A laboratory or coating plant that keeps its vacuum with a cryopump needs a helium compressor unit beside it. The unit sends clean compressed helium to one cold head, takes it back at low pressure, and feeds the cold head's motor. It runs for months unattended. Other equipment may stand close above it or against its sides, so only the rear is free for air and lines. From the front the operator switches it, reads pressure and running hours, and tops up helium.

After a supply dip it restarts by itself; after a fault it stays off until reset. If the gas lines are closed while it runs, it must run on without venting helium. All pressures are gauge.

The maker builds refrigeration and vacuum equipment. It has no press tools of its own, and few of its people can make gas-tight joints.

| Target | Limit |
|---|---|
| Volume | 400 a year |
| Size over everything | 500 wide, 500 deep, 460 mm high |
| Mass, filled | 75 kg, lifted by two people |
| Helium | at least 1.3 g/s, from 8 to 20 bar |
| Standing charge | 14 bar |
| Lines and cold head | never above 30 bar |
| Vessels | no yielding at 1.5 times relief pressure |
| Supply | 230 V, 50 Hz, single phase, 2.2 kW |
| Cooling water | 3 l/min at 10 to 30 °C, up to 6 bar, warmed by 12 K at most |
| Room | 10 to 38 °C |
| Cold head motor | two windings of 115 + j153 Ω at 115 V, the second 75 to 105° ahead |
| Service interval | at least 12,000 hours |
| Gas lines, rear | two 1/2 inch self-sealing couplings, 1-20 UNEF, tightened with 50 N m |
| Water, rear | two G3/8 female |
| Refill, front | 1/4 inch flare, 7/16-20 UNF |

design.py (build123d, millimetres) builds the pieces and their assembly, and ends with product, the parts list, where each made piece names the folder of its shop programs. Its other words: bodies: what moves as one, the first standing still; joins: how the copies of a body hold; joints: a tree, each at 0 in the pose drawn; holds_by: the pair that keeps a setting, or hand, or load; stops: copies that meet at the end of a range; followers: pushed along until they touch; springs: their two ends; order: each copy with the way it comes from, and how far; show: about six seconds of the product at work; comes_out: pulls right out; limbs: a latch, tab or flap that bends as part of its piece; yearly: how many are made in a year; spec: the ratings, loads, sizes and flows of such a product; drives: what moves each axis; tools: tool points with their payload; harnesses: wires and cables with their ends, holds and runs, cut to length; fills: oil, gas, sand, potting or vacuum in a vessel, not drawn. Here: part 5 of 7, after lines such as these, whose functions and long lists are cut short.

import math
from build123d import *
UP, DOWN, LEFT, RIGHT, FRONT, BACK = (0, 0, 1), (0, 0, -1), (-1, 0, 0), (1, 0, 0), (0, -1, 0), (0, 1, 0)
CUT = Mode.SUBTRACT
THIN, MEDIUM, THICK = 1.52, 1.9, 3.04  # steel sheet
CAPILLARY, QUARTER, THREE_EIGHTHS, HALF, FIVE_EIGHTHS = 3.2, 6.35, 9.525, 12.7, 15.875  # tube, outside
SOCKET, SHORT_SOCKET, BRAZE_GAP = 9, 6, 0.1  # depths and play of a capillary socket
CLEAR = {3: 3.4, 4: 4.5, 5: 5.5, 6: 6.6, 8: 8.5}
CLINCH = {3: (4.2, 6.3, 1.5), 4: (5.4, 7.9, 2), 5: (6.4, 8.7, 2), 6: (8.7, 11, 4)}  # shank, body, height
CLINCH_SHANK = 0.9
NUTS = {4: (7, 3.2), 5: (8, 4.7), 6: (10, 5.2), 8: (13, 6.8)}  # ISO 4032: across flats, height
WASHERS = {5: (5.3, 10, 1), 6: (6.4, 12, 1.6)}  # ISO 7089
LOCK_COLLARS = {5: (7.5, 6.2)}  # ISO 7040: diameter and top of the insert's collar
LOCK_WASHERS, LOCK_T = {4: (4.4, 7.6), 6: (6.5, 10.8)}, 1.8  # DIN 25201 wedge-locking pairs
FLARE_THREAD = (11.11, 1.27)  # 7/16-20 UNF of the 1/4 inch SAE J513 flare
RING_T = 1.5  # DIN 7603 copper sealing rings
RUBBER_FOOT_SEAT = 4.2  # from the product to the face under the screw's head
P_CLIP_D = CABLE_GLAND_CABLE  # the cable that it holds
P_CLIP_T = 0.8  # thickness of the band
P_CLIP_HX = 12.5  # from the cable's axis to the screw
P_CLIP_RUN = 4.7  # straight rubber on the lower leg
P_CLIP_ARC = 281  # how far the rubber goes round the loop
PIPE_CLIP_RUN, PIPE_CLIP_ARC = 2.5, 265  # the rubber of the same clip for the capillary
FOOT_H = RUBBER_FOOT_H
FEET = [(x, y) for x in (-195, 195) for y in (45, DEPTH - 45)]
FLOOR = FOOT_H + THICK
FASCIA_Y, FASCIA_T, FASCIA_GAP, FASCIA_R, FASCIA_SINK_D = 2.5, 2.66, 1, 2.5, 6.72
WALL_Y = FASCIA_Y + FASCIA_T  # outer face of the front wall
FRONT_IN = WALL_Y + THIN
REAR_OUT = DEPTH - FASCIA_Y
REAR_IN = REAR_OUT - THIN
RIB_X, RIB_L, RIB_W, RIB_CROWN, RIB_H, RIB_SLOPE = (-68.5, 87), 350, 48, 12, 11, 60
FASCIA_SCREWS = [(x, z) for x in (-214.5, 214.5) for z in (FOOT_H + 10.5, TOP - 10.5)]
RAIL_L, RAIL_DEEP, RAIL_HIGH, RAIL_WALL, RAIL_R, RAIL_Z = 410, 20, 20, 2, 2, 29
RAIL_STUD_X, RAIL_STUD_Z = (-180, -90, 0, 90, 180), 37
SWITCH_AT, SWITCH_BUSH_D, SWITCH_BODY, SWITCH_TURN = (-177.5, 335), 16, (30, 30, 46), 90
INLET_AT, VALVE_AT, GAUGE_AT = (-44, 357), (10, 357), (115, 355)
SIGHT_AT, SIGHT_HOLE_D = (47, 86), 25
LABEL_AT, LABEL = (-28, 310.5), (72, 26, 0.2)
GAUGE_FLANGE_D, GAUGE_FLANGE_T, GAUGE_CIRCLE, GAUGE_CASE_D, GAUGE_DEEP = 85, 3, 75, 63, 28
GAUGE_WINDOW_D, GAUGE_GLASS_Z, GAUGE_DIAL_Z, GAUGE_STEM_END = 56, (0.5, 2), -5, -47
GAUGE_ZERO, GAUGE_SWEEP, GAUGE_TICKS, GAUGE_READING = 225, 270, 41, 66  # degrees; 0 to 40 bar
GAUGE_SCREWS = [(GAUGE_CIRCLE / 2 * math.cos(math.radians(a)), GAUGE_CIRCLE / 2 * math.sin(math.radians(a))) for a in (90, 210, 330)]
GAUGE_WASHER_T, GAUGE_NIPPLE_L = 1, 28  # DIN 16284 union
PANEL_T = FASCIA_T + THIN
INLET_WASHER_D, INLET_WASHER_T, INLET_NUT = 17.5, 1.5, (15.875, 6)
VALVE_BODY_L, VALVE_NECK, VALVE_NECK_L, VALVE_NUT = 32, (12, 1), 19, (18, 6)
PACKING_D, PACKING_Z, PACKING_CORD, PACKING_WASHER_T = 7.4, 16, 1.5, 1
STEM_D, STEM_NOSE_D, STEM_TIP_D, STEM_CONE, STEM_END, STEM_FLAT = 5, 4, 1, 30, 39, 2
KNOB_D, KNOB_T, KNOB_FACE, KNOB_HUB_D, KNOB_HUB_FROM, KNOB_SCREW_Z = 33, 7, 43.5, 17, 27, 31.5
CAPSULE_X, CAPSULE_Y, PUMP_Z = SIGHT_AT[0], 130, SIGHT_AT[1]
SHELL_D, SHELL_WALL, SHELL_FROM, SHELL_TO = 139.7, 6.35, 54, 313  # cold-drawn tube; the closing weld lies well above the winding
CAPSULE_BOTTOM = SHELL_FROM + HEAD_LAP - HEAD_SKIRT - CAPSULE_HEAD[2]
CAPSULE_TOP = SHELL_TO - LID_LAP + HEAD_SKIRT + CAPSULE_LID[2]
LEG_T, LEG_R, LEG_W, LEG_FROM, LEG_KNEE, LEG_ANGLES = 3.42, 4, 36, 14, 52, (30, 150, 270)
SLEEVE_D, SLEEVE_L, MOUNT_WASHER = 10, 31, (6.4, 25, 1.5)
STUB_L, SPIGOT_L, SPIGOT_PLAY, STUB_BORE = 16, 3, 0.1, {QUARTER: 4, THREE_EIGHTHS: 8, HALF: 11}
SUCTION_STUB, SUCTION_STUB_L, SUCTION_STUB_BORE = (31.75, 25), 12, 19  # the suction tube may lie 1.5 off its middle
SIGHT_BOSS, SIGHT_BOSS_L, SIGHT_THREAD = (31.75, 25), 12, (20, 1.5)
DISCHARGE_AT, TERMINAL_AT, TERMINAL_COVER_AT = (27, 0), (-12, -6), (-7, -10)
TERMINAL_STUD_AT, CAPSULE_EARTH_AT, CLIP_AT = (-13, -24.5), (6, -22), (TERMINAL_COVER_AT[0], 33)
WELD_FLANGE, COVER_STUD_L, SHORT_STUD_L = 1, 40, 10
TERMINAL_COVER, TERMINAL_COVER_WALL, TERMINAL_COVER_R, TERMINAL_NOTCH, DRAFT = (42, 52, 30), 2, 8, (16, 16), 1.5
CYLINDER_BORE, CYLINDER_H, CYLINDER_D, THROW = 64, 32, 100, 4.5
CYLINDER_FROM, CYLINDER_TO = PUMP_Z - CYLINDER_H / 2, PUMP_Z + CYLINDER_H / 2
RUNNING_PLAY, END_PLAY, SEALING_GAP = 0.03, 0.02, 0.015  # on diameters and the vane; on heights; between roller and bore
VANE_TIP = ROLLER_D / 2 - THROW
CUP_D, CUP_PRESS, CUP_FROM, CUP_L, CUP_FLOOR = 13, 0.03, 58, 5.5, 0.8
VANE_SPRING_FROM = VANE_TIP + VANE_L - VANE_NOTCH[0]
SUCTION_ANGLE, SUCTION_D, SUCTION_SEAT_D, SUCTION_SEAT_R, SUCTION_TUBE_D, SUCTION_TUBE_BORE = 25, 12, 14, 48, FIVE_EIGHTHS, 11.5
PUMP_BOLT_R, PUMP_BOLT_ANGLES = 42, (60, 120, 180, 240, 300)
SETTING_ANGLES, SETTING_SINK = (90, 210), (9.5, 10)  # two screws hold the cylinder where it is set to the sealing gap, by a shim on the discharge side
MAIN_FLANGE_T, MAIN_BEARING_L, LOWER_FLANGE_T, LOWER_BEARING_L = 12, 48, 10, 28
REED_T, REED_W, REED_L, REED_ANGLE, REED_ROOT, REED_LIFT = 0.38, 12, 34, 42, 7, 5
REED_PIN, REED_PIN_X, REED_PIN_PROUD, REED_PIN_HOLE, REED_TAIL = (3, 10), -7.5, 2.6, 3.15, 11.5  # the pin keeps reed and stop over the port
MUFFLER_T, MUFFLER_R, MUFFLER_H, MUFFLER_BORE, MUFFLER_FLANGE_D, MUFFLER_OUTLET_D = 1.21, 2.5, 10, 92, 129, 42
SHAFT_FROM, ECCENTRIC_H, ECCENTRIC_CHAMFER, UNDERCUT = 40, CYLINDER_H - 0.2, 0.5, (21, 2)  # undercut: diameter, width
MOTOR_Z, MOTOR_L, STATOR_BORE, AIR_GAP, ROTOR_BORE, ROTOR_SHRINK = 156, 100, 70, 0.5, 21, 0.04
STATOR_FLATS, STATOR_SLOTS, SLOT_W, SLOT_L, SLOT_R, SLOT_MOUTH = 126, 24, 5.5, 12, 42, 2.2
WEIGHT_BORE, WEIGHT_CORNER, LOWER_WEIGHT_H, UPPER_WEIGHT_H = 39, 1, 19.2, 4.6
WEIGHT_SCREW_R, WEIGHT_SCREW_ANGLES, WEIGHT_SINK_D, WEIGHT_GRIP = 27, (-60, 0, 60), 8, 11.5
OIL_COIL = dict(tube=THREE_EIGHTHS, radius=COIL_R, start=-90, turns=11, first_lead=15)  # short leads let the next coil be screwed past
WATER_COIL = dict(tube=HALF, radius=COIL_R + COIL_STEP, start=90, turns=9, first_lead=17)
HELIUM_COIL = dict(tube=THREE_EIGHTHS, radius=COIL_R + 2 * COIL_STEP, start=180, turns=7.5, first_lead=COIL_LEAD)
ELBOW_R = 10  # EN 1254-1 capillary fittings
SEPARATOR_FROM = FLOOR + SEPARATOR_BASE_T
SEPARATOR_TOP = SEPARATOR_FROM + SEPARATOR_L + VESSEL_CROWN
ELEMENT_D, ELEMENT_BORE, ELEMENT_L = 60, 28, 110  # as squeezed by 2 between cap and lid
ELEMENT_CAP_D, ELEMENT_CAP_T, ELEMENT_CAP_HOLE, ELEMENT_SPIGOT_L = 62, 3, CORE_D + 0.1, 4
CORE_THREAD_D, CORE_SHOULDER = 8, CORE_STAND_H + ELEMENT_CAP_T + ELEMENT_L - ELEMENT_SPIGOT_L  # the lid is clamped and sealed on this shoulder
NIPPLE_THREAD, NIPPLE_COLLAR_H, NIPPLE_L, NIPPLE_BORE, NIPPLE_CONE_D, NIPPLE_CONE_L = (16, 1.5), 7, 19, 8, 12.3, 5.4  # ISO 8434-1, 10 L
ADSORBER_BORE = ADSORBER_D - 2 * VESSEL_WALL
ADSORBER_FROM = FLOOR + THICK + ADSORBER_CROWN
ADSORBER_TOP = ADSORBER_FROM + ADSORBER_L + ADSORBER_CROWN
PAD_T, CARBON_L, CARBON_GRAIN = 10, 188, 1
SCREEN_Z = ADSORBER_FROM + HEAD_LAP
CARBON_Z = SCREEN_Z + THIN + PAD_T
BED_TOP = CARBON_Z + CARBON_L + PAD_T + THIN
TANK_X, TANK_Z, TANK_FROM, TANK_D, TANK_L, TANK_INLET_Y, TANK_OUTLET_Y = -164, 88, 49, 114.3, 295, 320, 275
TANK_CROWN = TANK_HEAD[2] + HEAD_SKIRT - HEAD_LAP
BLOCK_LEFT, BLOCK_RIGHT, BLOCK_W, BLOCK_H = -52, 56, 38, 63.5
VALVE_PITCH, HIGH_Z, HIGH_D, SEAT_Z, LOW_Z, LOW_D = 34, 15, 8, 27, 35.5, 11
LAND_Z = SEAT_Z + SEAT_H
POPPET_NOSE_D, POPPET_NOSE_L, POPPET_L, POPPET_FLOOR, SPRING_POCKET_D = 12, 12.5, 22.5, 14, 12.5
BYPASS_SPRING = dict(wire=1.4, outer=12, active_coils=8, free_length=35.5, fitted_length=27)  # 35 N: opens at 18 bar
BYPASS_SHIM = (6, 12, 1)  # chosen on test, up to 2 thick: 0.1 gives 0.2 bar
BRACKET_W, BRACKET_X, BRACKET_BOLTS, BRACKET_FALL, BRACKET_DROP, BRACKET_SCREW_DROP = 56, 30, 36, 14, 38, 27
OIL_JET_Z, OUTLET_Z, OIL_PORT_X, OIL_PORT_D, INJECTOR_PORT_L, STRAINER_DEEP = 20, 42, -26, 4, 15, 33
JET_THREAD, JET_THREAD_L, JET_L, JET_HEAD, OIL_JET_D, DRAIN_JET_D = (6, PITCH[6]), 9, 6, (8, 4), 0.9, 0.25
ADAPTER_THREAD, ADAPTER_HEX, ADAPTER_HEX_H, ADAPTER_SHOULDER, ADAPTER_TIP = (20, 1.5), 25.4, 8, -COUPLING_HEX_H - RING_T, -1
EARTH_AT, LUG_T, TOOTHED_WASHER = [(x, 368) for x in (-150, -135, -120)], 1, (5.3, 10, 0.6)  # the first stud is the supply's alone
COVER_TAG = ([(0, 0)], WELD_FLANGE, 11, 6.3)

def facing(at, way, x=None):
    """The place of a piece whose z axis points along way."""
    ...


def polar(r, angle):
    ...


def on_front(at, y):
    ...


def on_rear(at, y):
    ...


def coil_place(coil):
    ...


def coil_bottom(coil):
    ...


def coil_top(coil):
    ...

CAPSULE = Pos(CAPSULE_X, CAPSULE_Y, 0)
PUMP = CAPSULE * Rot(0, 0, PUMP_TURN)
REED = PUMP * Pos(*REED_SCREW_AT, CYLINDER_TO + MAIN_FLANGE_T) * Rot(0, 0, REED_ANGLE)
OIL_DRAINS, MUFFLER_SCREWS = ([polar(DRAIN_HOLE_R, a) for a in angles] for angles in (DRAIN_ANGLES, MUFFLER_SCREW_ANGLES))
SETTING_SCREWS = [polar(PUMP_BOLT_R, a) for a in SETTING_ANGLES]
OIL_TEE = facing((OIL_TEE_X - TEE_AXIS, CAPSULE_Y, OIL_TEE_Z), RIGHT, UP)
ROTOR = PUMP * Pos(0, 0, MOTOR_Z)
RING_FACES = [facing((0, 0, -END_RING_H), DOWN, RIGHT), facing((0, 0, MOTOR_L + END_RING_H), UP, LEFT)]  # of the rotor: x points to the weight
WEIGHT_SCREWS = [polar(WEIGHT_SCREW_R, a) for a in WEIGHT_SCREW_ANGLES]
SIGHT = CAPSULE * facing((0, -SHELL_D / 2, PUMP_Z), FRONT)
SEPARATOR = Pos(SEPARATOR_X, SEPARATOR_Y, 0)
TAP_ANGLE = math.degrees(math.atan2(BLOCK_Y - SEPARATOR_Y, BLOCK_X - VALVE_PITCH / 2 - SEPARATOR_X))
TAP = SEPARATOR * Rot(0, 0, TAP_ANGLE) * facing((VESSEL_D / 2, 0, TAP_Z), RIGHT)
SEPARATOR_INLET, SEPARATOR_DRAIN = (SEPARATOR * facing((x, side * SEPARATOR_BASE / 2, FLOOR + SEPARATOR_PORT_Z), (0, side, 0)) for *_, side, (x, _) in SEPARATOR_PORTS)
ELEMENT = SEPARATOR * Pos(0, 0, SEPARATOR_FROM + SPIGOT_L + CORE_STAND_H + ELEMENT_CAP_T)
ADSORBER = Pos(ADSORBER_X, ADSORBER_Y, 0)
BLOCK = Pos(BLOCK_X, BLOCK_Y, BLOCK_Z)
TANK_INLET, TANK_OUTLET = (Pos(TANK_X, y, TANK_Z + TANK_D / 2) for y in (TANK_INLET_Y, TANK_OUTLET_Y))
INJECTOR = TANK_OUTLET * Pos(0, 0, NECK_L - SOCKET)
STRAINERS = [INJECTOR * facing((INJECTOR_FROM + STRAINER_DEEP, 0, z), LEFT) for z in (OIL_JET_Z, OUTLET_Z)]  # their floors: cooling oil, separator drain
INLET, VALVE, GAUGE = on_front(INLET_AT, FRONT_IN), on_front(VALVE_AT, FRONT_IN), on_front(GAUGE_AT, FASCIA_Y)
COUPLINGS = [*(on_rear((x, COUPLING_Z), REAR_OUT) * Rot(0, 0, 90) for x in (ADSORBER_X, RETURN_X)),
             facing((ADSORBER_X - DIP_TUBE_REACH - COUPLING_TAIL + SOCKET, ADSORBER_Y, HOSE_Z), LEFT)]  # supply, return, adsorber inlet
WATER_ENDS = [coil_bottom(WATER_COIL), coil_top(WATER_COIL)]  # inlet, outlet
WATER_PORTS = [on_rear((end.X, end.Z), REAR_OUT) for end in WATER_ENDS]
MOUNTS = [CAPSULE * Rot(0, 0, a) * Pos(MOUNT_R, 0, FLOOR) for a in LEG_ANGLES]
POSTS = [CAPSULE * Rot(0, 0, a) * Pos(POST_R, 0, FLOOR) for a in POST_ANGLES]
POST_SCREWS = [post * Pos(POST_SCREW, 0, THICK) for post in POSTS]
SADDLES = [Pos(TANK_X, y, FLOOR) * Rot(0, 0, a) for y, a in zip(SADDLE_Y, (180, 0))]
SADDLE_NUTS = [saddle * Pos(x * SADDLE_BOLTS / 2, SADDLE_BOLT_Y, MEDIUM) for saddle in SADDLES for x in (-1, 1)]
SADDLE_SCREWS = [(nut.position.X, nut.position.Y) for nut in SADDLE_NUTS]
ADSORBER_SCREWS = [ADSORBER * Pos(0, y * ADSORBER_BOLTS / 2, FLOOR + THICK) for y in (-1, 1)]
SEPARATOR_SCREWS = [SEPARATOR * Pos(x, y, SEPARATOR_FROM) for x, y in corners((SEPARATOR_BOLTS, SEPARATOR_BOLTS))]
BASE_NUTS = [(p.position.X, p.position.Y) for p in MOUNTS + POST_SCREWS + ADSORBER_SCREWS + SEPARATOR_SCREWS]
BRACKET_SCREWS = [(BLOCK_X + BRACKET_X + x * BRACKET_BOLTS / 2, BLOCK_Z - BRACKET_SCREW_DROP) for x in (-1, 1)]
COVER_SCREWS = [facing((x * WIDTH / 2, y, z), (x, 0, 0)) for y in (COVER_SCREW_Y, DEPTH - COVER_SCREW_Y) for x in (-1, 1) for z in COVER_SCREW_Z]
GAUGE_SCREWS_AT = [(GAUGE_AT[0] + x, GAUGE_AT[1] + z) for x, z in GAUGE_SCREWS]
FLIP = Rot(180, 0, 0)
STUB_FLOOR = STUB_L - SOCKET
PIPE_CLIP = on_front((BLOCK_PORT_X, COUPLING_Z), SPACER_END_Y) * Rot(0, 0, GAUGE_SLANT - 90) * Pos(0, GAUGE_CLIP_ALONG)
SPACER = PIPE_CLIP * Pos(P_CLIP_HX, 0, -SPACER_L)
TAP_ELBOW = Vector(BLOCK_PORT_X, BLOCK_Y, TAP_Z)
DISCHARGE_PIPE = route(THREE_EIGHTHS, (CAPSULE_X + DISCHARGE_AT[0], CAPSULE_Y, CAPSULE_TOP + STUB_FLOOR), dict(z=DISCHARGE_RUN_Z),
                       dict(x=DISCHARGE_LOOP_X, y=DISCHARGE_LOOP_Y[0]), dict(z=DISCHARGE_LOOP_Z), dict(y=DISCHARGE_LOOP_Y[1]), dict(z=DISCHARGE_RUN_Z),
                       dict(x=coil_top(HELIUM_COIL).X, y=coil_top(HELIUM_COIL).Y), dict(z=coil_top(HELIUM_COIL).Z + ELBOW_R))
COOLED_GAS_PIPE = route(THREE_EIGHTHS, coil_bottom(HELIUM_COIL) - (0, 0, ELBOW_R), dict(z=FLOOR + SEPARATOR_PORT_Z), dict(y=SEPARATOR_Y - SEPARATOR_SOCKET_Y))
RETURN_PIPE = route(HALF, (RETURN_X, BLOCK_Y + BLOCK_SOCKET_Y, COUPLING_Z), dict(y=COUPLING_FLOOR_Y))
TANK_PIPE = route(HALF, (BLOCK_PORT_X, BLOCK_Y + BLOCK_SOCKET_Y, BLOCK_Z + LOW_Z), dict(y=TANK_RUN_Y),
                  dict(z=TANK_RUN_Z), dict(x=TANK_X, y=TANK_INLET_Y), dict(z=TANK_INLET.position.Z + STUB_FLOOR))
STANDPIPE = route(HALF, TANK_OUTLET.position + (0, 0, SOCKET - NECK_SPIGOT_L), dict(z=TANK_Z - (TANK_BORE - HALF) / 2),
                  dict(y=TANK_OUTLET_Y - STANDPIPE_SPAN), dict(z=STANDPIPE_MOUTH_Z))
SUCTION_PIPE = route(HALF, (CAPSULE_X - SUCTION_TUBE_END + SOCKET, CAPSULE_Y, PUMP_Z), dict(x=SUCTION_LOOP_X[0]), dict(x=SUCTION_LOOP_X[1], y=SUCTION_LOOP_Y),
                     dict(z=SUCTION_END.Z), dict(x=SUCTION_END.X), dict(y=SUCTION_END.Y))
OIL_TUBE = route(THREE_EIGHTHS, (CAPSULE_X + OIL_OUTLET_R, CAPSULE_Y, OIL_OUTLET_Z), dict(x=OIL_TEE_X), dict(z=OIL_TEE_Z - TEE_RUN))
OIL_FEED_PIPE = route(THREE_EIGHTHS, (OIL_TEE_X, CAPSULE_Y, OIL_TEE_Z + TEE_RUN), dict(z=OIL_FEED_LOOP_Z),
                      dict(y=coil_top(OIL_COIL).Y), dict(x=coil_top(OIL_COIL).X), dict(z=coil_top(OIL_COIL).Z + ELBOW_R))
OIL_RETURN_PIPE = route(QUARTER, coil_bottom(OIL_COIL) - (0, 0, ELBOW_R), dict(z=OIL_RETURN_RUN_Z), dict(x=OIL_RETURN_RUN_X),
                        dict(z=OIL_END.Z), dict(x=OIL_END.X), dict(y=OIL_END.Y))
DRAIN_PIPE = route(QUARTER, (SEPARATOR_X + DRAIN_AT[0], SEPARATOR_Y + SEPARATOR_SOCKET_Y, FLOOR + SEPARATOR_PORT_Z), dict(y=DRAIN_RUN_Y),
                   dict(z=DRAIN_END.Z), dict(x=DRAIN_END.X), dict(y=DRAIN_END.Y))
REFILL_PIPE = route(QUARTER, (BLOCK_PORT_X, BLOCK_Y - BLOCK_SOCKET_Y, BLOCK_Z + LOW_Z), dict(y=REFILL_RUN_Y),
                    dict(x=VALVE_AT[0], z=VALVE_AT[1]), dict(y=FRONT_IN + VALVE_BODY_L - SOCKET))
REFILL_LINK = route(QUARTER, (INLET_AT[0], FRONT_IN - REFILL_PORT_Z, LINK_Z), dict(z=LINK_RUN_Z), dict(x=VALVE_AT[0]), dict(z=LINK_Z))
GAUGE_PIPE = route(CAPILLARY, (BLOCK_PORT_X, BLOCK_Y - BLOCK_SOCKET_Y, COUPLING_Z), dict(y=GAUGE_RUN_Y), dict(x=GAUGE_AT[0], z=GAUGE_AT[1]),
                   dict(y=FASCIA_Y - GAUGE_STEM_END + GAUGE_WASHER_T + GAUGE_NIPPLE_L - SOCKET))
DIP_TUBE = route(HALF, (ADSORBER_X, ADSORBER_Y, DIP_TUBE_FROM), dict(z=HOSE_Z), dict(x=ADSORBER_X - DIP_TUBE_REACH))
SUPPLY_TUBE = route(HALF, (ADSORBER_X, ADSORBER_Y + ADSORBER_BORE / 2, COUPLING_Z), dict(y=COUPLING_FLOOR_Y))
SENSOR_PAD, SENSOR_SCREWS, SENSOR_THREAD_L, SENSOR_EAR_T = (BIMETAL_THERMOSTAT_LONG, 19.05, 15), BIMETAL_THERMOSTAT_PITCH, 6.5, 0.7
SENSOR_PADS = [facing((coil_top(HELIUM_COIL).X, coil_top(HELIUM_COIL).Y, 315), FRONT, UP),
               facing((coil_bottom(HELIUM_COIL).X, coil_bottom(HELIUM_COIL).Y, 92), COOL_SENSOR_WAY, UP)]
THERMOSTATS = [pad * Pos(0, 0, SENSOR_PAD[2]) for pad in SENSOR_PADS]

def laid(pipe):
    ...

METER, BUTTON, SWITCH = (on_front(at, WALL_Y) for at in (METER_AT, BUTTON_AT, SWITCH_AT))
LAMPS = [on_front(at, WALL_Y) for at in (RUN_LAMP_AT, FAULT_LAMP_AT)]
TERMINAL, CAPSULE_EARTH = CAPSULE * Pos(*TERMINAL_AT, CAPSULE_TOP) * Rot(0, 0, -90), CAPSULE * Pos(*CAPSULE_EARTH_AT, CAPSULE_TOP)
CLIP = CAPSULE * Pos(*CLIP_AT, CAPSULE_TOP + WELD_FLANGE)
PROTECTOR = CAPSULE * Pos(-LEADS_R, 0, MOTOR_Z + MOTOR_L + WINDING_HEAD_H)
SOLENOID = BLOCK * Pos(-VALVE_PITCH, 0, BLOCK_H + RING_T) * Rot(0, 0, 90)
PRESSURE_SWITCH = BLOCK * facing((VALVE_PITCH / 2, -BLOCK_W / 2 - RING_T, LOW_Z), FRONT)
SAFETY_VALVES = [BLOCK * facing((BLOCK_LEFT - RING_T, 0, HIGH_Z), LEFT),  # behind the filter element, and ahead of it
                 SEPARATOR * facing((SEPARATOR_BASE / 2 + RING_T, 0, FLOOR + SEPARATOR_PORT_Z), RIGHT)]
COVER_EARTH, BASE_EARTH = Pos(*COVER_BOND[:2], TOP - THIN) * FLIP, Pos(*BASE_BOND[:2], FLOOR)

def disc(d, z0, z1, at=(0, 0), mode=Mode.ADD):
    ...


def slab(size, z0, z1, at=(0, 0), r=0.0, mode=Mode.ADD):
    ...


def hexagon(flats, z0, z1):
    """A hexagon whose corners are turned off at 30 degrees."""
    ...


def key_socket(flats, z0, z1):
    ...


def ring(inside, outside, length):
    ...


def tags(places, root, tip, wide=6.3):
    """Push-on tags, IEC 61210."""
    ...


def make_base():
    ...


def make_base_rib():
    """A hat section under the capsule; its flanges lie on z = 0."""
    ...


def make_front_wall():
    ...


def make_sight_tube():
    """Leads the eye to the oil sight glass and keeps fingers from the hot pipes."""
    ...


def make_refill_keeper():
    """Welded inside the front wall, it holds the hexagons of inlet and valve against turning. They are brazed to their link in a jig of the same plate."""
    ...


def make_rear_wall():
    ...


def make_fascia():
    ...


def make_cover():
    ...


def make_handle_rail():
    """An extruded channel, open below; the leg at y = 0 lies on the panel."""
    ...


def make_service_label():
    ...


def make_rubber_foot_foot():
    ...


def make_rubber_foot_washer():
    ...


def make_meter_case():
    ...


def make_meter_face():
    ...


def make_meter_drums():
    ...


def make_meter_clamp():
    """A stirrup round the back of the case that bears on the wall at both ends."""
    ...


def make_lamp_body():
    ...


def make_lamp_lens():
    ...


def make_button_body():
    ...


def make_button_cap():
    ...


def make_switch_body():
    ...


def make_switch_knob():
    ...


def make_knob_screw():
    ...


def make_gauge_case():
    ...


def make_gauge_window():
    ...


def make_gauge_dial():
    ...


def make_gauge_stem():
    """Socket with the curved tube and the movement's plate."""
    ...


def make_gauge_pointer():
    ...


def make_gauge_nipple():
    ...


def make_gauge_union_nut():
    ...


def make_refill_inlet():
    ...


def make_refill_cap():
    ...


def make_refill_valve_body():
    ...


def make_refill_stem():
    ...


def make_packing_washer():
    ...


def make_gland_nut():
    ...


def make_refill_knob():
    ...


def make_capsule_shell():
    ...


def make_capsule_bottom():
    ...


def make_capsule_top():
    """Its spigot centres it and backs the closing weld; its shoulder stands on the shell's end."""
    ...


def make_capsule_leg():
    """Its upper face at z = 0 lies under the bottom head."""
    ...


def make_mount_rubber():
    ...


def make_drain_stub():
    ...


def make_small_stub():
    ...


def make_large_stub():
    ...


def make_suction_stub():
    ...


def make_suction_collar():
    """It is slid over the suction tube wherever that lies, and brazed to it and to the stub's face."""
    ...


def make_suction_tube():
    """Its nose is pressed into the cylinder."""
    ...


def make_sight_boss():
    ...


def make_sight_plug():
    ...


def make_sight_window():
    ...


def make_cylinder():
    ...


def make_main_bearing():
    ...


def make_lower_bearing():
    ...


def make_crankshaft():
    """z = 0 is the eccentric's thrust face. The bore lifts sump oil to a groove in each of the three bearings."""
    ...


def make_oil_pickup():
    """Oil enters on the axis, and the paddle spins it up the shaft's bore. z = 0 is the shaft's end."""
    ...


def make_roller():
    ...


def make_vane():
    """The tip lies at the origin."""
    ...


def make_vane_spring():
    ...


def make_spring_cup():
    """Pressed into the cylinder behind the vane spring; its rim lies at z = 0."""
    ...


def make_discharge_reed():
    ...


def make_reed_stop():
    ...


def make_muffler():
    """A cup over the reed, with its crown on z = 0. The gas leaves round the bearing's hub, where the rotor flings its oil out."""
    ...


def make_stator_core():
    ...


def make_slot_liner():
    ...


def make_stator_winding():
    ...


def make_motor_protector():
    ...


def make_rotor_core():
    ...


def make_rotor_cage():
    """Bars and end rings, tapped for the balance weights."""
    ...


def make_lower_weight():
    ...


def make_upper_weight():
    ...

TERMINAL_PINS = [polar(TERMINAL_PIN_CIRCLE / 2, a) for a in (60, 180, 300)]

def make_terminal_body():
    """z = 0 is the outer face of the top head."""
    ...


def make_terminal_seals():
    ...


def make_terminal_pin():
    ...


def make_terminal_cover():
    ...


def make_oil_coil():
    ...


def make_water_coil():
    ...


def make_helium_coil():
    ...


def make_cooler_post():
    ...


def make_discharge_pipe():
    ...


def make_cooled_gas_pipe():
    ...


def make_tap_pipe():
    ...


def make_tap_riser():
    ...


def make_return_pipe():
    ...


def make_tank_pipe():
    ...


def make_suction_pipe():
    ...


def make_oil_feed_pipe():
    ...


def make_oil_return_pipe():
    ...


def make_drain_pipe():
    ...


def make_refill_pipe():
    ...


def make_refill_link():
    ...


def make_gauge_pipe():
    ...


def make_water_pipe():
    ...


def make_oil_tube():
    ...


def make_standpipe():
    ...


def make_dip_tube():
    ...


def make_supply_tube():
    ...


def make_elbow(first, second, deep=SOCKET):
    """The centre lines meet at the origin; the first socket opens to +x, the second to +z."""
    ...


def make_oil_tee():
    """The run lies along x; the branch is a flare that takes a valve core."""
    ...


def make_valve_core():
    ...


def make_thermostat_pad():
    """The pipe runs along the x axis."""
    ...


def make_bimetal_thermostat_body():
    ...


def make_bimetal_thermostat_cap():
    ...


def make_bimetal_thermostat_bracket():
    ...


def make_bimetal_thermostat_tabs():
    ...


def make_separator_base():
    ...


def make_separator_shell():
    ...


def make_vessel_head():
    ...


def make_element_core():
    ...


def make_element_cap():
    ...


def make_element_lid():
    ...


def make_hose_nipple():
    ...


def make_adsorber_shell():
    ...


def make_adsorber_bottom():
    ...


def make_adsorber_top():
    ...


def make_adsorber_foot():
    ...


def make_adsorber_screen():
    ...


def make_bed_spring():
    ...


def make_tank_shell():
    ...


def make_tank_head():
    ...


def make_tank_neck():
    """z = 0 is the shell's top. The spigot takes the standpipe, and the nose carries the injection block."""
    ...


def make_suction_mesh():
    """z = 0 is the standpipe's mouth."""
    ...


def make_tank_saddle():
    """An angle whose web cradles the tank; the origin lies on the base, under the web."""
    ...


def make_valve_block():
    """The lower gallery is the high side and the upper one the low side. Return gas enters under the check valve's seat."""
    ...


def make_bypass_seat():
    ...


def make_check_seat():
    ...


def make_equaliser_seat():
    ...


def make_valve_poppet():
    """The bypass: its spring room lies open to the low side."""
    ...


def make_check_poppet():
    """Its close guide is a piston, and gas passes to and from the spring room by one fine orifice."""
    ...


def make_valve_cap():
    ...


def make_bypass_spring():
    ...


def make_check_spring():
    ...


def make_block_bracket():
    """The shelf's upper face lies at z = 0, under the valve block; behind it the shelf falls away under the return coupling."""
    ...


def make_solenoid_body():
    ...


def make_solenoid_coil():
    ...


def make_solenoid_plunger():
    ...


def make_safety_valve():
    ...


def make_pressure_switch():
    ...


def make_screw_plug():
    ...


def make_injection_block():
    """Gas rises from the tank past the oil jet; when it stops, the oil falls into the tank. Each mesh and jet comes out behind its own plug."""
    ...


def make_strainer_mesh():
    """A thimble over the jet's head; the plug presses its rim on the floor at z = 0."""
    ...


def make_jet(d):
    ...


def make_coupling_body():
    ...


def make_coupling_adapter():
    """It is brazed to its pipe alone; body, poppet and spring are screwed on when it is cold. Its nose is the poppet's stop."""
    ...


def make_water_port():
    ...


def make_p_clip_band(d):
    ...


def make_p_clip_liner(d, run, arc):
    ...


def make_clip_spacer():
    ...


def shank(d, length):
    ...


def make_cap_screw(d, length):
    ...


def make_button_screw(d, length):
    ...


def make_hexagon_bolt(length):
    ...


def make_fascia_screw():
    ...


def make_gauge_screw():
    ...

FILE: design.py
def make_cover_screw():
    with BuildPart() as screw:
        shank(4, 8)
        disc(9, 0, 1.3)
        fillet(screw.edges().group_by(Axis.Z)[-1], 0.9)
        slab((1.2, 9), 0.5, 1.3, mode=CUT)
    return screw.part


def make_set_screw():
    with BuildPart() as screw:  # ISO 4026 M3 x 6
        shank(3, 6)
        key_socket(1.5, -2, 0)
    return screw.part


def make_nut(d, size=None):
    flats, high = size or NUTS[d]
    with BuildPart() as nut:
        hexagon(flats, 0, high)
        disc(d, 0, high, mode=CUT)
    return nut.part


def make_lock_nut(d):
    (flats, high), (collar, top) = NUTS[d], LOCK_COLLARS[d]
    with BuildPart() as nut:
        hexagon(flats, 0, high)
        disc(collar, high, top)
        fillet(nut.edges().group_by(Axis.Z)[-1], d / 8)
        disc(d, 0, top, mode=CUT)
    return nut.part


def make_lock_washer(d):
    return ring(*LOCK_WASHERS[d], LOCK_T)

def make_earth_tab():
    with BuildPart() as tab:
        disc(8, 0, WELD_FLANGE)
        tags(*COVER_TAG)
    return tab.part


def make_clinch_nut(d):
    neck, body, high = CLINCH[d]
    with BuildPart() as nut:
        disc(body, 0, high)
        disc(neck, -CLINCH_SHANK, 0)
        disc(d, -CLINCH_SHANK, high, mode=CUT)
    return nut.part


def make_pin(d, length):
    with BuildPart() as pin:
        disc(d, 0, length)
        chamfer(pin.edges().group_by(Axis.Z)[-1], d / 10)
    return pin.part


def make_weld_stud(d, length):
    with BuildPart() as stud:  # ISO 13918 PT
        add(make_pin(d, length))
        disc(d + 1.5, 0, WELD_FLANGE)
    return stud.part


def make_toothed_washer(size, teeth, inside=False):
    with BuildPart() as washer:  # DIN 6797 A, or J with its teeth inside
        add(ring(*size))
        with PolarLocations(size[0 if inside else 1] / 2, teeth):
            Box(4 * size[2], 2 * size[2], 3 * size[2], mode=CUT)
    return washer.part


def make_packing_ring():
    with BuildPart() as packing:
        Torus((STEM_D + PACKING_CORD) / 2, PACKING_CORD / 2)
    return packing.part


if __name__ == "__main__":
    def each(piece, places):
        return [place * piece for place in places]

    rails = [Pos(0, FASCIA_Y, RAIL_Z), Pos(0, REAR_OUT, RAIL_Z) * Rot(0, 0, 180)]
    union = GAUGE * Pos(0, 0, GAUGE_STEM_END - GAUGE_WASHER_T)
    flange = PUMP * Pos(0, 0, CYLINDER_TO + MAIN_FLANGE_T)
    poppets = [BLOCK * Pos(x, 0, LAND_Z) for x in (0, VALVE_PITCH)]
    cap_seats = [BLOCK * Pos(x, 0, BLOCK_H) for x in (0, VALVE_PITCH)]
    plug_seats = [BLOCK * facing((BLOCK_RIGHT, 0, LOW_Z), RIGHT), *(place * Pos(0, 0, STRAINER_DEEP) for place in STRAINERS)]
    sight_seat = SIGHT * Pos(0, 0, SIGHT_BOSS_L)
    on_ring, on_lock = Pos(0, 0, RING_T), Pos(0, 0, LOCK_T)
    pump_seats = [PUMP * Pos(*polar(PUMP_BOLT_R, a), CYLINDER_FROM - LOWER_FLANGE_T) * FLIP for a in PUMP_BOLT_ANGLES]
    reed_seat, earth_seat = REED * Pos(0, 0, REED_T + MEDIUM), CAPSULE_EARTH * Pos(0, 0, WELD_FLANGE + LUG_T)
    muffler_seats = [flange * Pos(*at, MUFFLER_T) for at in MUFFLER_SCREWS]
    lower_seats, upper_seats = ([ROTOR * face * Pos(*at, grip) for at in WEIGHT_SCREWS] for face, grip in zip(RING_FACES, (WEIGHT_GRIP, UPPER_WEIGHT_H)))
    hose_end = SEPARATOR * Pos(0, 0, SEPARATOR_TOP + NIPPLE_L)
    bracket = BLOCK * Pos(BRACKET_X, 0, 0)
    block_seats = [bracket * Pos(x * BRACKET_BOLTS / 2, 0, -MEDIUM) * FLIP for x in (-1, 1)]
    elbows = [facing(coil_bottom(HELIUM_COIL), DOWN, FRONT), facing(coil_top(HELIUM_COIL), UP, FRONT),
              facing(TAP_ELBOW, UP, tuple(TAP.position - TAP_ELBOW)), facing(coil_top(OIL_COIL), UP, LEFT)]

    assembly = Compound(children=[
        Pos(0, 0, FOOT_H) * make_base(),  # Base-1
        *each(make_base_rib(), [Pos(x, (FRONT_IN + REAR_IN) / 2, FOOT_H) for x in RIB_X]),  # Base rib
        *each(make_rubber_foot_foot(), [Pos(*at, FOOT_H) for at in FEET]),  # Rubber foot
        *each(make_rubber_foot_washer(), [Pos(*at, FOOT_H) for at in FEET]),  # Foot washer
        *each(make_cap_screw(5, 10), [Pos(*at, FOOT_H - RUBBER_FOOT_SEAT) * FLIP for at in FEET]),  # Foot screw
        *each(make_clinch_nut(5), [Pos(*at, FLOOR) for at in FEET]),  # Foot nut
        *each(make_clinch_nut(6), [Pos(*at, FOOT_H) * FLIP for at in BASE_NUTS]),  # Base nut
        on_front((0, 0), WALL_Y) * make_front_wall(),  # Front wall-1
        on_rear(SIGHT_AT, FRONT_IN) * make_sight_tube(),  # Sight tube-1
        on_rear(((INLET_AT[0] + VALVE_AT[0]) / 2, VALVE_AT[1]), FRONT_IN) * make_refill_keeper(),  # Refill keeper-1
        on_front((0, 0), FASCIA_Y) * make_fascia(),  # Fascia-1
        on_rear((0, 0), REAR_OUT) * make_rear_wall(),  # Rear wall-1
        Pos(0, 0, FOOT_H) * make_cover(),  # Cover-1
        COVER_EARTH * make_earth_tab(),  # Cover earth tab-1
        *each(make_cover_screw(), COVER_SCREWS),  # Cover screw
        *each(make_clinch_nut(4), [place * Pos(0, 0, -2 * THIN) * FLIP for place in COVER_SCREWS]),  # Cover nut
        *each(make_fascia_screw(), [on_front(at, FASCIA_Y) for at in FASCIA_SCREWS]),  # Fascia screw
        *each(make_clinch_nut(3), [on_front(at, FRONT_IN) * FLIP for at in FASCIA_SCREWS + GAUGE_SCREWS_AT]),  # Front wall nut
        *each(make_handle_rail(), rails),  # Handle rail
        *each(make_pin(5, 16), [facing((x, y, RAIL_STUD_Z), way) for y, way in ((FRONT_IN + THICK, FRONT), (REAR_IN - THICK, BACK)) for x in RAIL_STUD_X]),  # Handle stud
        *each(make_nut(5), [facing((x, y, RAIL_STUD_Z), way, UP) for y, way in ((FASCIA_Y - RAIL_WALL, FRONT), (REAR_OUT + RAIL_WALL, BACK)) for x in RAIL_STUD_X]),  # Handle nut
        on_front(LABEL_AT, FASCIA_Y) * make_service_label(),  # Service label-1

        METER * make_meter_case(),  # Hour meter case-1
        METER * make_meter_face(),  # Hour meter face-1
        METER * make_meter_drums(),  # Hour meter drums-1
        METER * make_meter_clamp(),  # Hour meter clamp-1
        LAMPS[0] * make_lamp_body(),  # Run lamp-1
        LAMPS[0] * make_lamp_lens(),  # Run lamp lens-1
        LAMPS[1] * make_lamp_body(),  # Fault lamp-1
        LAMPS[1] * make_lamp_lens(),  # Fault lamp lens-1
        BUTTON * make_button_body(),  # Reset switch-1
        BUTTON * make_button_cap(),  # Reset button-1
        SWITCH * make_switch_body(),  # Mains switch-1
        SWITCH * make_nut(SWITCH_BUSH_D, (19, 3)),  # Mains switch nut-1
        SWITCH * make_switch_knob(),  # Mains knob-1
        SWITCH * make_knob_screw(),  # Mains knob screw-1
        GAUGE * make_gauge_case(),  # Gauge case-1
        GAUGE * make_gauge_window(),  # Gauge window-1
        GAUGE * make_gauge_dial(),  # Gauge dial-1
        GAUGE * make_gauge_stem(),  # Gauge stem-1
        GAUGE * Rot(0, 0, GAUGE_ZERO - GAUGE_READING) * make_gauge_pointer(),  # Gauge pointer-1
        *each(make_gauge_screw(), [GAUGE * Pos(*at, GAUGE_FLANGE_T) for at in GAUGE_SCREWS]),  # Gauge screw
        union * ring(5.2, 9.5, GAUGE_WASHER_T),  # Gauge washer-1
        union * make_gauge_nipple(),  # Gauge nipple-1
        union * make_gauge_union_nut(),  # Gauge union nut-1

        INLET * make_refill_inlet(),  # Refill inlet-1
        INLET * Pos(0, 0, PANEL_T) * ring(11.5, INLET_WASHER_D, INLET_WASHER_T),  # Inlet washer-1
        INLET * Pos(0, 0, PANEL_T + INLET_WASHER_T) * make_nut(FLARE_THREAD[0], INLET_NUT),  # Inlet nut-1
        INLET * make_refill_cap(),  # Refill cap-1
        VALVE * make_refill_valve_body(),  # Refill valve body-1
        VALVE * Pos(0, 0, PANEL_T) * make_nut(VALVE_NECK[0], VALVE_NUT),  # Valve panel nut-1
        VALVE * make_refill_stem(),  # Refill stem-1
        VALVE * Pos(0, 0, PACKING_Z) * make_packing_washer(),  # Packing washer-1
        VALVE * Pos(0, 0, PACKING_Z + PACKING_WASHER_T + PACKING_CORD / 2) * make_packing_ring(),  # Packing ring-1
        VALVE * make_gland_nut(),  # Gland nut-1
        VALVE * make_refill_knob(),  # Refill knob-1
        VALVE * facing((0, -STEM_FLAT - 6, KNOB_SCREW_Z), FRONT) * make_set_screw(),  # Knob set screw-1

        CAPSULE * Pos(0, 0, SHELL_FROM) * make_capsule_shell(),  # Capsule shell-1
        CAPSULE * Pos(0, 0, CAPSULE_BOTTOM) * make_capsule_bottom(),  # Capsule bottom-1
        CAPSULE * Pos(0, 0, CAPSULE_TOP) * FLIP * make_capsule_top(),  # Capsule top-1
        *each(make_capsule_leg(), [CAPSULE * Pos(0, 0, CAPSULE_BOTTOM) * Rot(0, 0, a) for a in LEG_ANGLES]),  # Capsule leg
        *each(make_mount_rubber(), MOUNTS),  # Rubber mount
        *each(ring(CLEAR[6], SLEEVE_D, SLEEVE_L), MOUNTS),  # Mount sleeve
        *each(ring(*MOUNT_WASHER), [mount * Pos(0, 0, SLEEVE_L) for mount in MOUNTS]),  # Mount washer
        *each(make_hexagon_bolt(45), [mount * Pos(0, 0, SLEEVE_L + MOUNT_WASHER[2]) for mount in MOUNTS]),  # Mount bolt
        *each(make_small_stub(), [CAPSULE * Pos(*DISCHARGE_AT, CAPSULE_TOP), TAP, SEPARATOR_INLET]),  # Small stub
        laid(OIL_TUBE) * make_oil_tube(),  # Oil tube-1
        OIL_TEE * make_oil_tee(),  # Oil tee-1
        OIL_TEE * make_valve_core(),  # Oil valve core-1
        OIL_TEE * make_refill_cap(),  # Oil cap-1
        CAPSULE * facing((-SHELL_D / 2, 0, PUMP_Z), LEFT) * make_suction_stub(),  # Suction stub-1
        CAPSULE * facing((-SUCTION_SEAT_R, 0, PUMP_Z), LEFT) * make_suction_tube(),  # Suction tube-1
        CAPSULE * facing((-SHELL_D / 2 - SUCTION_STUB_L, 0, PUMP_Z), LEFT) * make_suction_collar(),  # Suction collar-1
        SIGHT * make_sight_boss(),  # Sight boss-1
        sight_seat * on_ring * make_sight_plug(),  # Sight plug-1
        sight_seat * on_ring * make_sight_window(),  # Sight glass-1
        PUMP * Pos(0, 0, CYLINDER_FROM) * make_cylinder(),  # Cylinder-1
        PUMP * Pos(0, 0, CYLINDER_TO) * make_main_bearing(),  # Main bearing-1
        PUMP * Pos(0, 0, CYLINDER_FROM) * make_lower_bearing(),  # Lower bearing-1
        *each(make_lock_washer(6), pump_seats),  # Pump lock washer
        *each(make_lock_washer(4), [reed_seat, *muffler_seats, *lower_seats, *upper_seats, earth_seat]),  # Small lock washer
        *each(make_cap_screw(6, 55), [seat * on_lock for seat in pump_seats]),  # Pump screw
        *each(make_cap_screw(5, 30), [PUMP * Pos(*at, CYLINDER_FROM + SETTING_SINK[1]) * FLIP for at in SETTING_SCREWS]),  # Setting screw
        PUMP * Pos(0, 0, CYLINDER_FROM) * make_crankshaft(),  # Crankshaft-1
        PUMP * Pos(0, 0, SHAFT_FROM) * make_oil_pickup(),  # Oil pickup-1
        PUMP * Pos(-THROW, 0, CYLINDER_FROM + END_PLAY / 2) * make_roller(),  # Roller-1
        PUMP * Pos(VANE_TIP, 0, CYLINDER_FROM + END_PLAY / 2) * make_vane(),  # Vane-1
        PUMP * facing((VANE_SPRING_FROM, 0, PUMP_Z), RIGHT) * make_vane_spring(),  # Vane spring-1
        PUMP * facing((CUP_FROM, 0, PUMP_Z), RIGHT) * make_spring_cup(),  # Spring cup-1
        REED * Pos(REED_PIN_X, 0, REED_PIN_PROUD - REED_PIN[1]) * make_pin(*REED_PIN),  # Reed pin-1
        REED * make_discharge_reed(),  # Discharge reed-1
        REED * Pos(0, 0, REED_T) * make_reed_stop(),  # Reed stop-1
        reed_seat * on_lock * make_cap_screw(4, 10),  # Reed screw-1
        flange * Pos(0, 0, MUFFLER_H) * FLIP * make_muffler(),  # Muffler-1
        *each(make_cap_screw(4, 10), [seat * on_lock for seat in muffler_seats]),  # Muffler screw
        CAPSULE * Pos(0, 0, MOTOR_Z) * make_stator_core(),  # Stator core-1
        *each(make_slot_liner(), [CAPSULE * Rot(0, 0, 360 * k / STATOR_SLOTS) * Pos(SLOT_R, 0, MOTOR_Z) for k in range(STATOR_SLOTS)]),  # Slot liner
        CAPSULE * Pos(0, 0, MOTOR_Z) * make_stator_winding(),  # Stator winding-1
        PROTECTOR * make_motor_protector(),  # Motor protector-1
        ROTOR * make_rotor_core(),  # Rotor core-1
        ROTOR * make_rotor_cage(),  # Rotor cage-1
        ROTOR * RING_FACES[0] * make_lower_weight(),  # Lower weight-1
        ROTOR * RING_FACES[1] * make_upper_weight(),  # Upper weight-1
        *each(make_cap_screw(4, 20), [seat * on_lock for seat in lower_seats]),  # Lower weight screw
        *each(make_cap_screw(4, 12), [seat * on_lock for seat in upper_seats]),  # Upper weight screw
        TERMINAL * make_terminal_body(),  # Terminal body-1
        TERMINAL * make_terminal_seals(),  # Terminal seals-1
        *each(make_terminal_pin(), [TERMINAL * Pos(at) for at in TERMINAL_PINS]),  # Terminal pin
        CAPSULE * Pos(*TERMINAL_STUD_AT, CAPSULE_TOP) * make_weld_stud(5, COVER_STUD_L),  # Terminal cover stud-1
        CAPSULE_EARTH * make_weld_stud(4, SHORT_STUD_L),  # Capsule earth stud-1
        earth_seat * on_lock * make_nut(4),  # Capsule earth nut-1
        CLIP * Pos(P_CLIP_HX, 0, -WELD_FLANGE) * make_weld_stud(5, SHORT_STUD_L),  # Clip stud-1
        CLIP * make_p_clip_band(P_CLIP_D),  # Cable clip-1
        CLIP * make_p_clip_liner(P_CLIP_D, P_CLIP_RUN, P_CLIP_ARC),  # Cable clip liner-1
        CLIP * Pos(P_CLIP_HX, 0, 2 * P_CLIP_T + 0.2) * Rot(0, 0, 30) * make_lock_nut(5),  # Clip nut-1
        CAPSULE * Pos(*TERMINAL_COVER_AT, CAPSULE_TOP) * make_terminal_cover(),  # Terminal cover-1
        CAPSULE * Pos(*TERMINAL_STUD_AT, CAPSULE_TOP + TERMINAL_COVER[2]) * make_lock_nut(5),  # Terminal cover nut-1

        coil_place(OIL_COIL) * make_oil_coil(),  # Oil coil-1
        coil_place(WATER_COIL) * make_water_coil(),  # Water coil-1
        coil_place(HELIUM_COIL) * make_helium_coil(),  # Helium coil-1
        *each(make_cooler_post(), POSTS),  # Cooler post
        *each(make_hexagon_bolt(12), POST_SCREWS),  # Post screw
        *each(make_elbow(HALF, HALF, SHORT_SOCKET), [facing(end, BACK, lead) for end, lead in zip(WATER_ENDS, (LEFT, RIGHT))]),  # Water elbow
        *each(make_elbow(THREE_EIGHTHS, THREE_EIGHTHS), elbows),  # Gas elbow
        facing(coil_bottom(OIL_COIL), DOWN, RIGHT) * make_elbow(THREE_EIGHTHS, QUARTER),  # Oil elbow-1
        *each(make_water_pipe(), [Pos(end + (0, ELBOW_R, 0)) for end in WATER_ENDS]),  # Water pipe
        *each(make_water_port(), WATER_PORTS),  # Water port
        laid(DISCHARGE_PIPE) * make_discharge_pipe(),  # Discharge pipe-1
        laid(COOLED_GAS_PIPE) * make_cooled_gas_pipe(),  # Cooled gas pipe-1
        TAP * Pos(0, 0, STUB_FLOOR) * make_tap_pipe(),  # Tap pipe-1
        Pos(TAP_ELBOW + (0, 0, ELBOW_R)) * make_tap_riser(),  # Tap riser-1
        laid(RETURN_PIPE) * make_return_pipe(),  # Return pipe-1
        laid(TANK_PIPE) * make_tank_pipe(),  # Tank pipe-1
        laid(SUCTION_PIPE) * make_suction_pipe(),  # Suction pipe-1
        laid(OIL_FEED_PIPE) * make_oil_feed_pipe(),  # Oil feed pipe-1
        laid(OIL_RETURN_PIPE) * make_oil_return_pipe(),  # Oil return pipe-1
        laid(DRAIN_PIPE) * make_drain_pipe(),  # Drain pipe-1
        laid(REFILL_PIPE) * make_refill_pipe(),  # Refill pipe-1
        laid(REFILL_LINK) * make_refill_link(),  # Refill link-1
        laid(GAUGE_PIPE) * make_gauge_pipe(),  # Gauge pipe-1
        SPACER * make_clip_spacer(),  # Clip spacer-1
        PIPE_CLIP * make_p_clip_band(CAPILLARY),  # Pipe clip-1
        PIPE_CLIP * make_p_clip_liner(CAPILLARY, PIPE_CLIP_RUN, PIPE_CLIP_ARC),  # Pipe clip liner-1
        PIPE_CLIP * Pos(P_CLIP_HX, 0, 2 * P_CLIP_T + 0.2) * make_cap_screw(5, 10),  # Pipe clip screw-1
        *each(make_thermostat_pad(), SENSOR_PADS),  # Thermostat pad
        THERMOSTATS[0] * make_bimetal_thermostat_body(),  # Hot thermostat-1
        THERMOSTATS[0] * make_bimetal_thermostat_cap(),  # Hot thermostat cap-1
        THERMOSTATS[0] * make_bimetal_thermostat_bracket(),  # Hot thermostat bracket-1
        THERMOSTATS[0] * make_bimetal_thermostat_tabs(),  # Hot thermostat tabs-1
        THERMOSTATS[1] * make_bimetal_thermostat_body(),  # Cool thermostat-1
        THERMOSTATS[1] * make_bimetal_thermostat_cap(),  # Cool thermostat cap-1
        THERMOSTATS[1] * make_bimetal_thermostat_bracket(),  # Cool thermostat bracket-1
        THERMOSTATS[1] * make_bimetal_thermostat_tabs(),  # Cool thermostat tabs-1
        *each(make_cap_screw(3, 6), [place * Pos(x * SENSOR_SCREWS / 2, 0, SENSOR_EAR_T) for place in THERMOSTATS for x in (-1, 1)]),  # Thermostat screw

        SEPARATOR * Pos(0, 0, FLOOR) * make_separator_base(),  # Separator base-1
        SEPARATOR_DRAIN * make_drain_stub(),  # Drain stub-1
        SEPARATOR * Pos(0, 0, SEPARATOR_FROM) * Rot(0, 0, TAP_ANGLE) * make_separator_shell(),  # Separator shell-1
        SEPARATOR * Pos(0, 0, SEPARATOR_TOP) * FLIP * make_vessel_head(),  # Vessel head-1
        SEPARATOR * Pos(0, 0, SEPARATOR_TOP) * make_hose_nipple(),  # Hose nipple-1
        SEPARATOR * Pos(0, 0, SEPARATOR_FROM + SPIGOT_L) * make_element_core(),  # Element core-1
        ELEMENT * make_element_cap(),  # Element cap-1
        ELEMENT * Pos(0, 0, ELEMENT_L) * FLIP * make_element_lid(),  # Element lid-1
        ELEMENT * ring(ELEMENT_BORE, ELEMENT_D, ELEMENT_L),  # Filter element-1
        ELEMENT * Pos(0, 0, ELEMENT_L + ELEMENT_CAP_T) * make_nut(CORE_THREAD_D),  # Element nut-1
        *each(make_cap_screw(6, 30), SEPARATOR_SCREWS),  # Separator screw
        ADSORBER * Pos(0, 0, ADSORBER_FROM) * make_adsorber_shell(),  # Adsorber shell-1
        ADSORBER * Pos(0, 0, FLOOR + THICK) * make_adsorber_bottom(),  # Adsorber bottom-1
        ADSORBER * Pos(0, 0, ADSORBER_TOP) * FLIP * make_adsorber_top(),  # Adsorber top-1
        ADSORBER * Pos(0, 0, FLOOR) * make_adsorber_foot(),  # Adsorber foot-1

        *each(make_adsorber_screen(), [ADSORBER * Pos(0, 0, z) for z in (SCREEN_Z, BED_TOP - THIN)]),  # Adsorber screen
        *each(ring(HALF, ADSORBER_BORE, PAD_T), [ADSORBER * Pos(0, 0, z) for z in (CARBON_Z - PAD_T, CARBON_Z + CARBON_L)]),  # Dust filter
        ADSORBER * Pos(0, 0, CARBON_Z) * ring(HALF + CARBON_GRAIN, ADSORBER_BORE - CARBON_GRAIN, CARBON_L),  # Carbon filter bed-1
        ADSORBER * Pos(0, 0, BED_TOP) * make_bed_spring(),  # Bed spring-1
        laid(DIP_TUBE) * make_dip_tube(),  # Dip tube-1
        laid(SUPPLY_TUBE) * make_supply_tube(),  # Supply tube-1
        *each(ring(*WASHERS[6]), ADSORBER_SCREWS),  # Adsorber washer
        *each(make_hexagon_bolt(12), [seat * Pos(0, 0, WASHERS[6][2]) for seat in ADSORBER_SCREWS]),  # Adsorber screw
        facing((TANK_X, TANK_FROM, TANK_Z), BACK) * make_tank_shell(),  # Tank shell-1
        *each(make_tank_head(), [facing((TANK_X, y, TANK_Z), way) for y, way in ((TANK_FROM - TANK_CROWN, BACK), (TANK_FROM + TANK_L + TANK_CROWN, FRONT))]),  # Tank head
        TANK_INLET * make_large_stub(),  # Large stub-1
        TANK_OUTLET * make_tank_neck(),  # Tank neck-1
        laid(STANDPIPE) * make_standpipe(),  # Standpipe-1
        Pos(STANDPIPE[1][-1]) * make_suction_mesh(),  # Suction filter mesh-1
        *each(make_tank_saddle(), SADDLES),  # Tank saddle
        *each(make_clinch_nut(6), SADDLE_NUTS),  # Saddle nut
        *each(make_cap_screw(6, 10), [Pos(*at, FOOT_H) * FLIP for at in SADDLE_SCREWS]),  # Saddle screw

        BLOCK * make_valve_block(),  # Valve block-1
        BLOCK * Pos(0, 0, SEAT_Z) * make_bypass_seat(),  # Bypass seat-1
        BLOCK * Pos(VALVE_PITCH, 0, SEAT_Z) * make_check_seat(),  # Check seat-1
        poppets[0] * make_valve_poppet(),  # Valve poppet-1
        poppets[1] * make_check_poppet(),  # Check poppet-1
        poppets[0] * Pos(0, 0, POPPET_FLOOR) * make_bypass_spring(),  # Bypass spring-1
        poppets[0] * Pos(0, 0, POPPET_FLOOR + BYPASS_SPRING["fitted_length"]) * ring(*BYPASS_SHIM),  # Bypass shim-1
        poppets[1] * Pos(0, 0, POPPET_FLOOR) * make_check_spring(),  # Check spring-1
        *each(make_valve_cap(), [seat * on_ring * Rot(0, 0, 30) for seat in cap_seats]),  # Valve cap
        *each(ring(20.2, 24, RING_T), [*cap_seats, sight_seat, *(place * Pos(0, 0, ADAPTER_SHOULDER) for place in COUPLINGS)]),  # Sealing ring 20
        *each(ring(14.2, 18, RING_T), [SOLENOID * FLIP, *plug_seats]),  # Sealing ring 14
        *each(ring(10.2, 14, RING_T), [place * FLIP for place in (*SAFETY_VALVES, PRESSURE_SWITCH)]),  # Sealing ring 10
        BLOCK * Pos(-VALVE_PITCH, 0, SEAT_Z) * make_equaliser_seat(),  # Equaliser seat-1
        SOLENOID * make_solenoid_body(),  # Solenoid valve-1
        SOLENOID * make_solenoid_coil(),  # Solenoid coil-1
        SOLENOID * make_solenoid_plunger(),  # Solenoid plunger-1
        *each(make_screw_plug(), [seat * on_ring for seat in plug_seats]),  # Gallery plug
        *each(make_safety_valve(), SAFETY_VALVES),  # Safety valve
        PRESSURE_SWITCH * make_pressure_switch(),  # Pressure switch-1
        bracket * make_block_bracket(),  # Block bracket-1
        *each(ring(*WASHERS[5]), block_seats),  # Block washer
        *each(make_cap_screw(5, 12), [seat * Pos(0, 0, WASHERS[5][2]) for seat in block_seats]),  # Block screw
        *each(make_clinch_nut(5), [on_rear(at, REAR_IN - MEDIUM) * FLIP for at in BRACKET_SCREWS]),  # Bracket nut
        *each(make_button_screw(5, 8), [on_rear(at, REAR_OUT) for at in BRACKET_SCREWS]),  # Bracket screw
        INJECTOR * make_injection_block(),  # Injection block-1
        *each(make_strainer_mesh(), STRAINERS),  # Filter mesh
        STRAINERS[0] * make_jet(OIL_JET_D),  # Oil jet-1
        STRAINERS[1] * make_jet(DRAIN_JET_D),  # Drain jet-1
        *each(make_coupling_adapter(), COUPLINGS),  # Coupling adapter
        *each(make_coupling_body(), COUPLINGS),  # Gas coupling
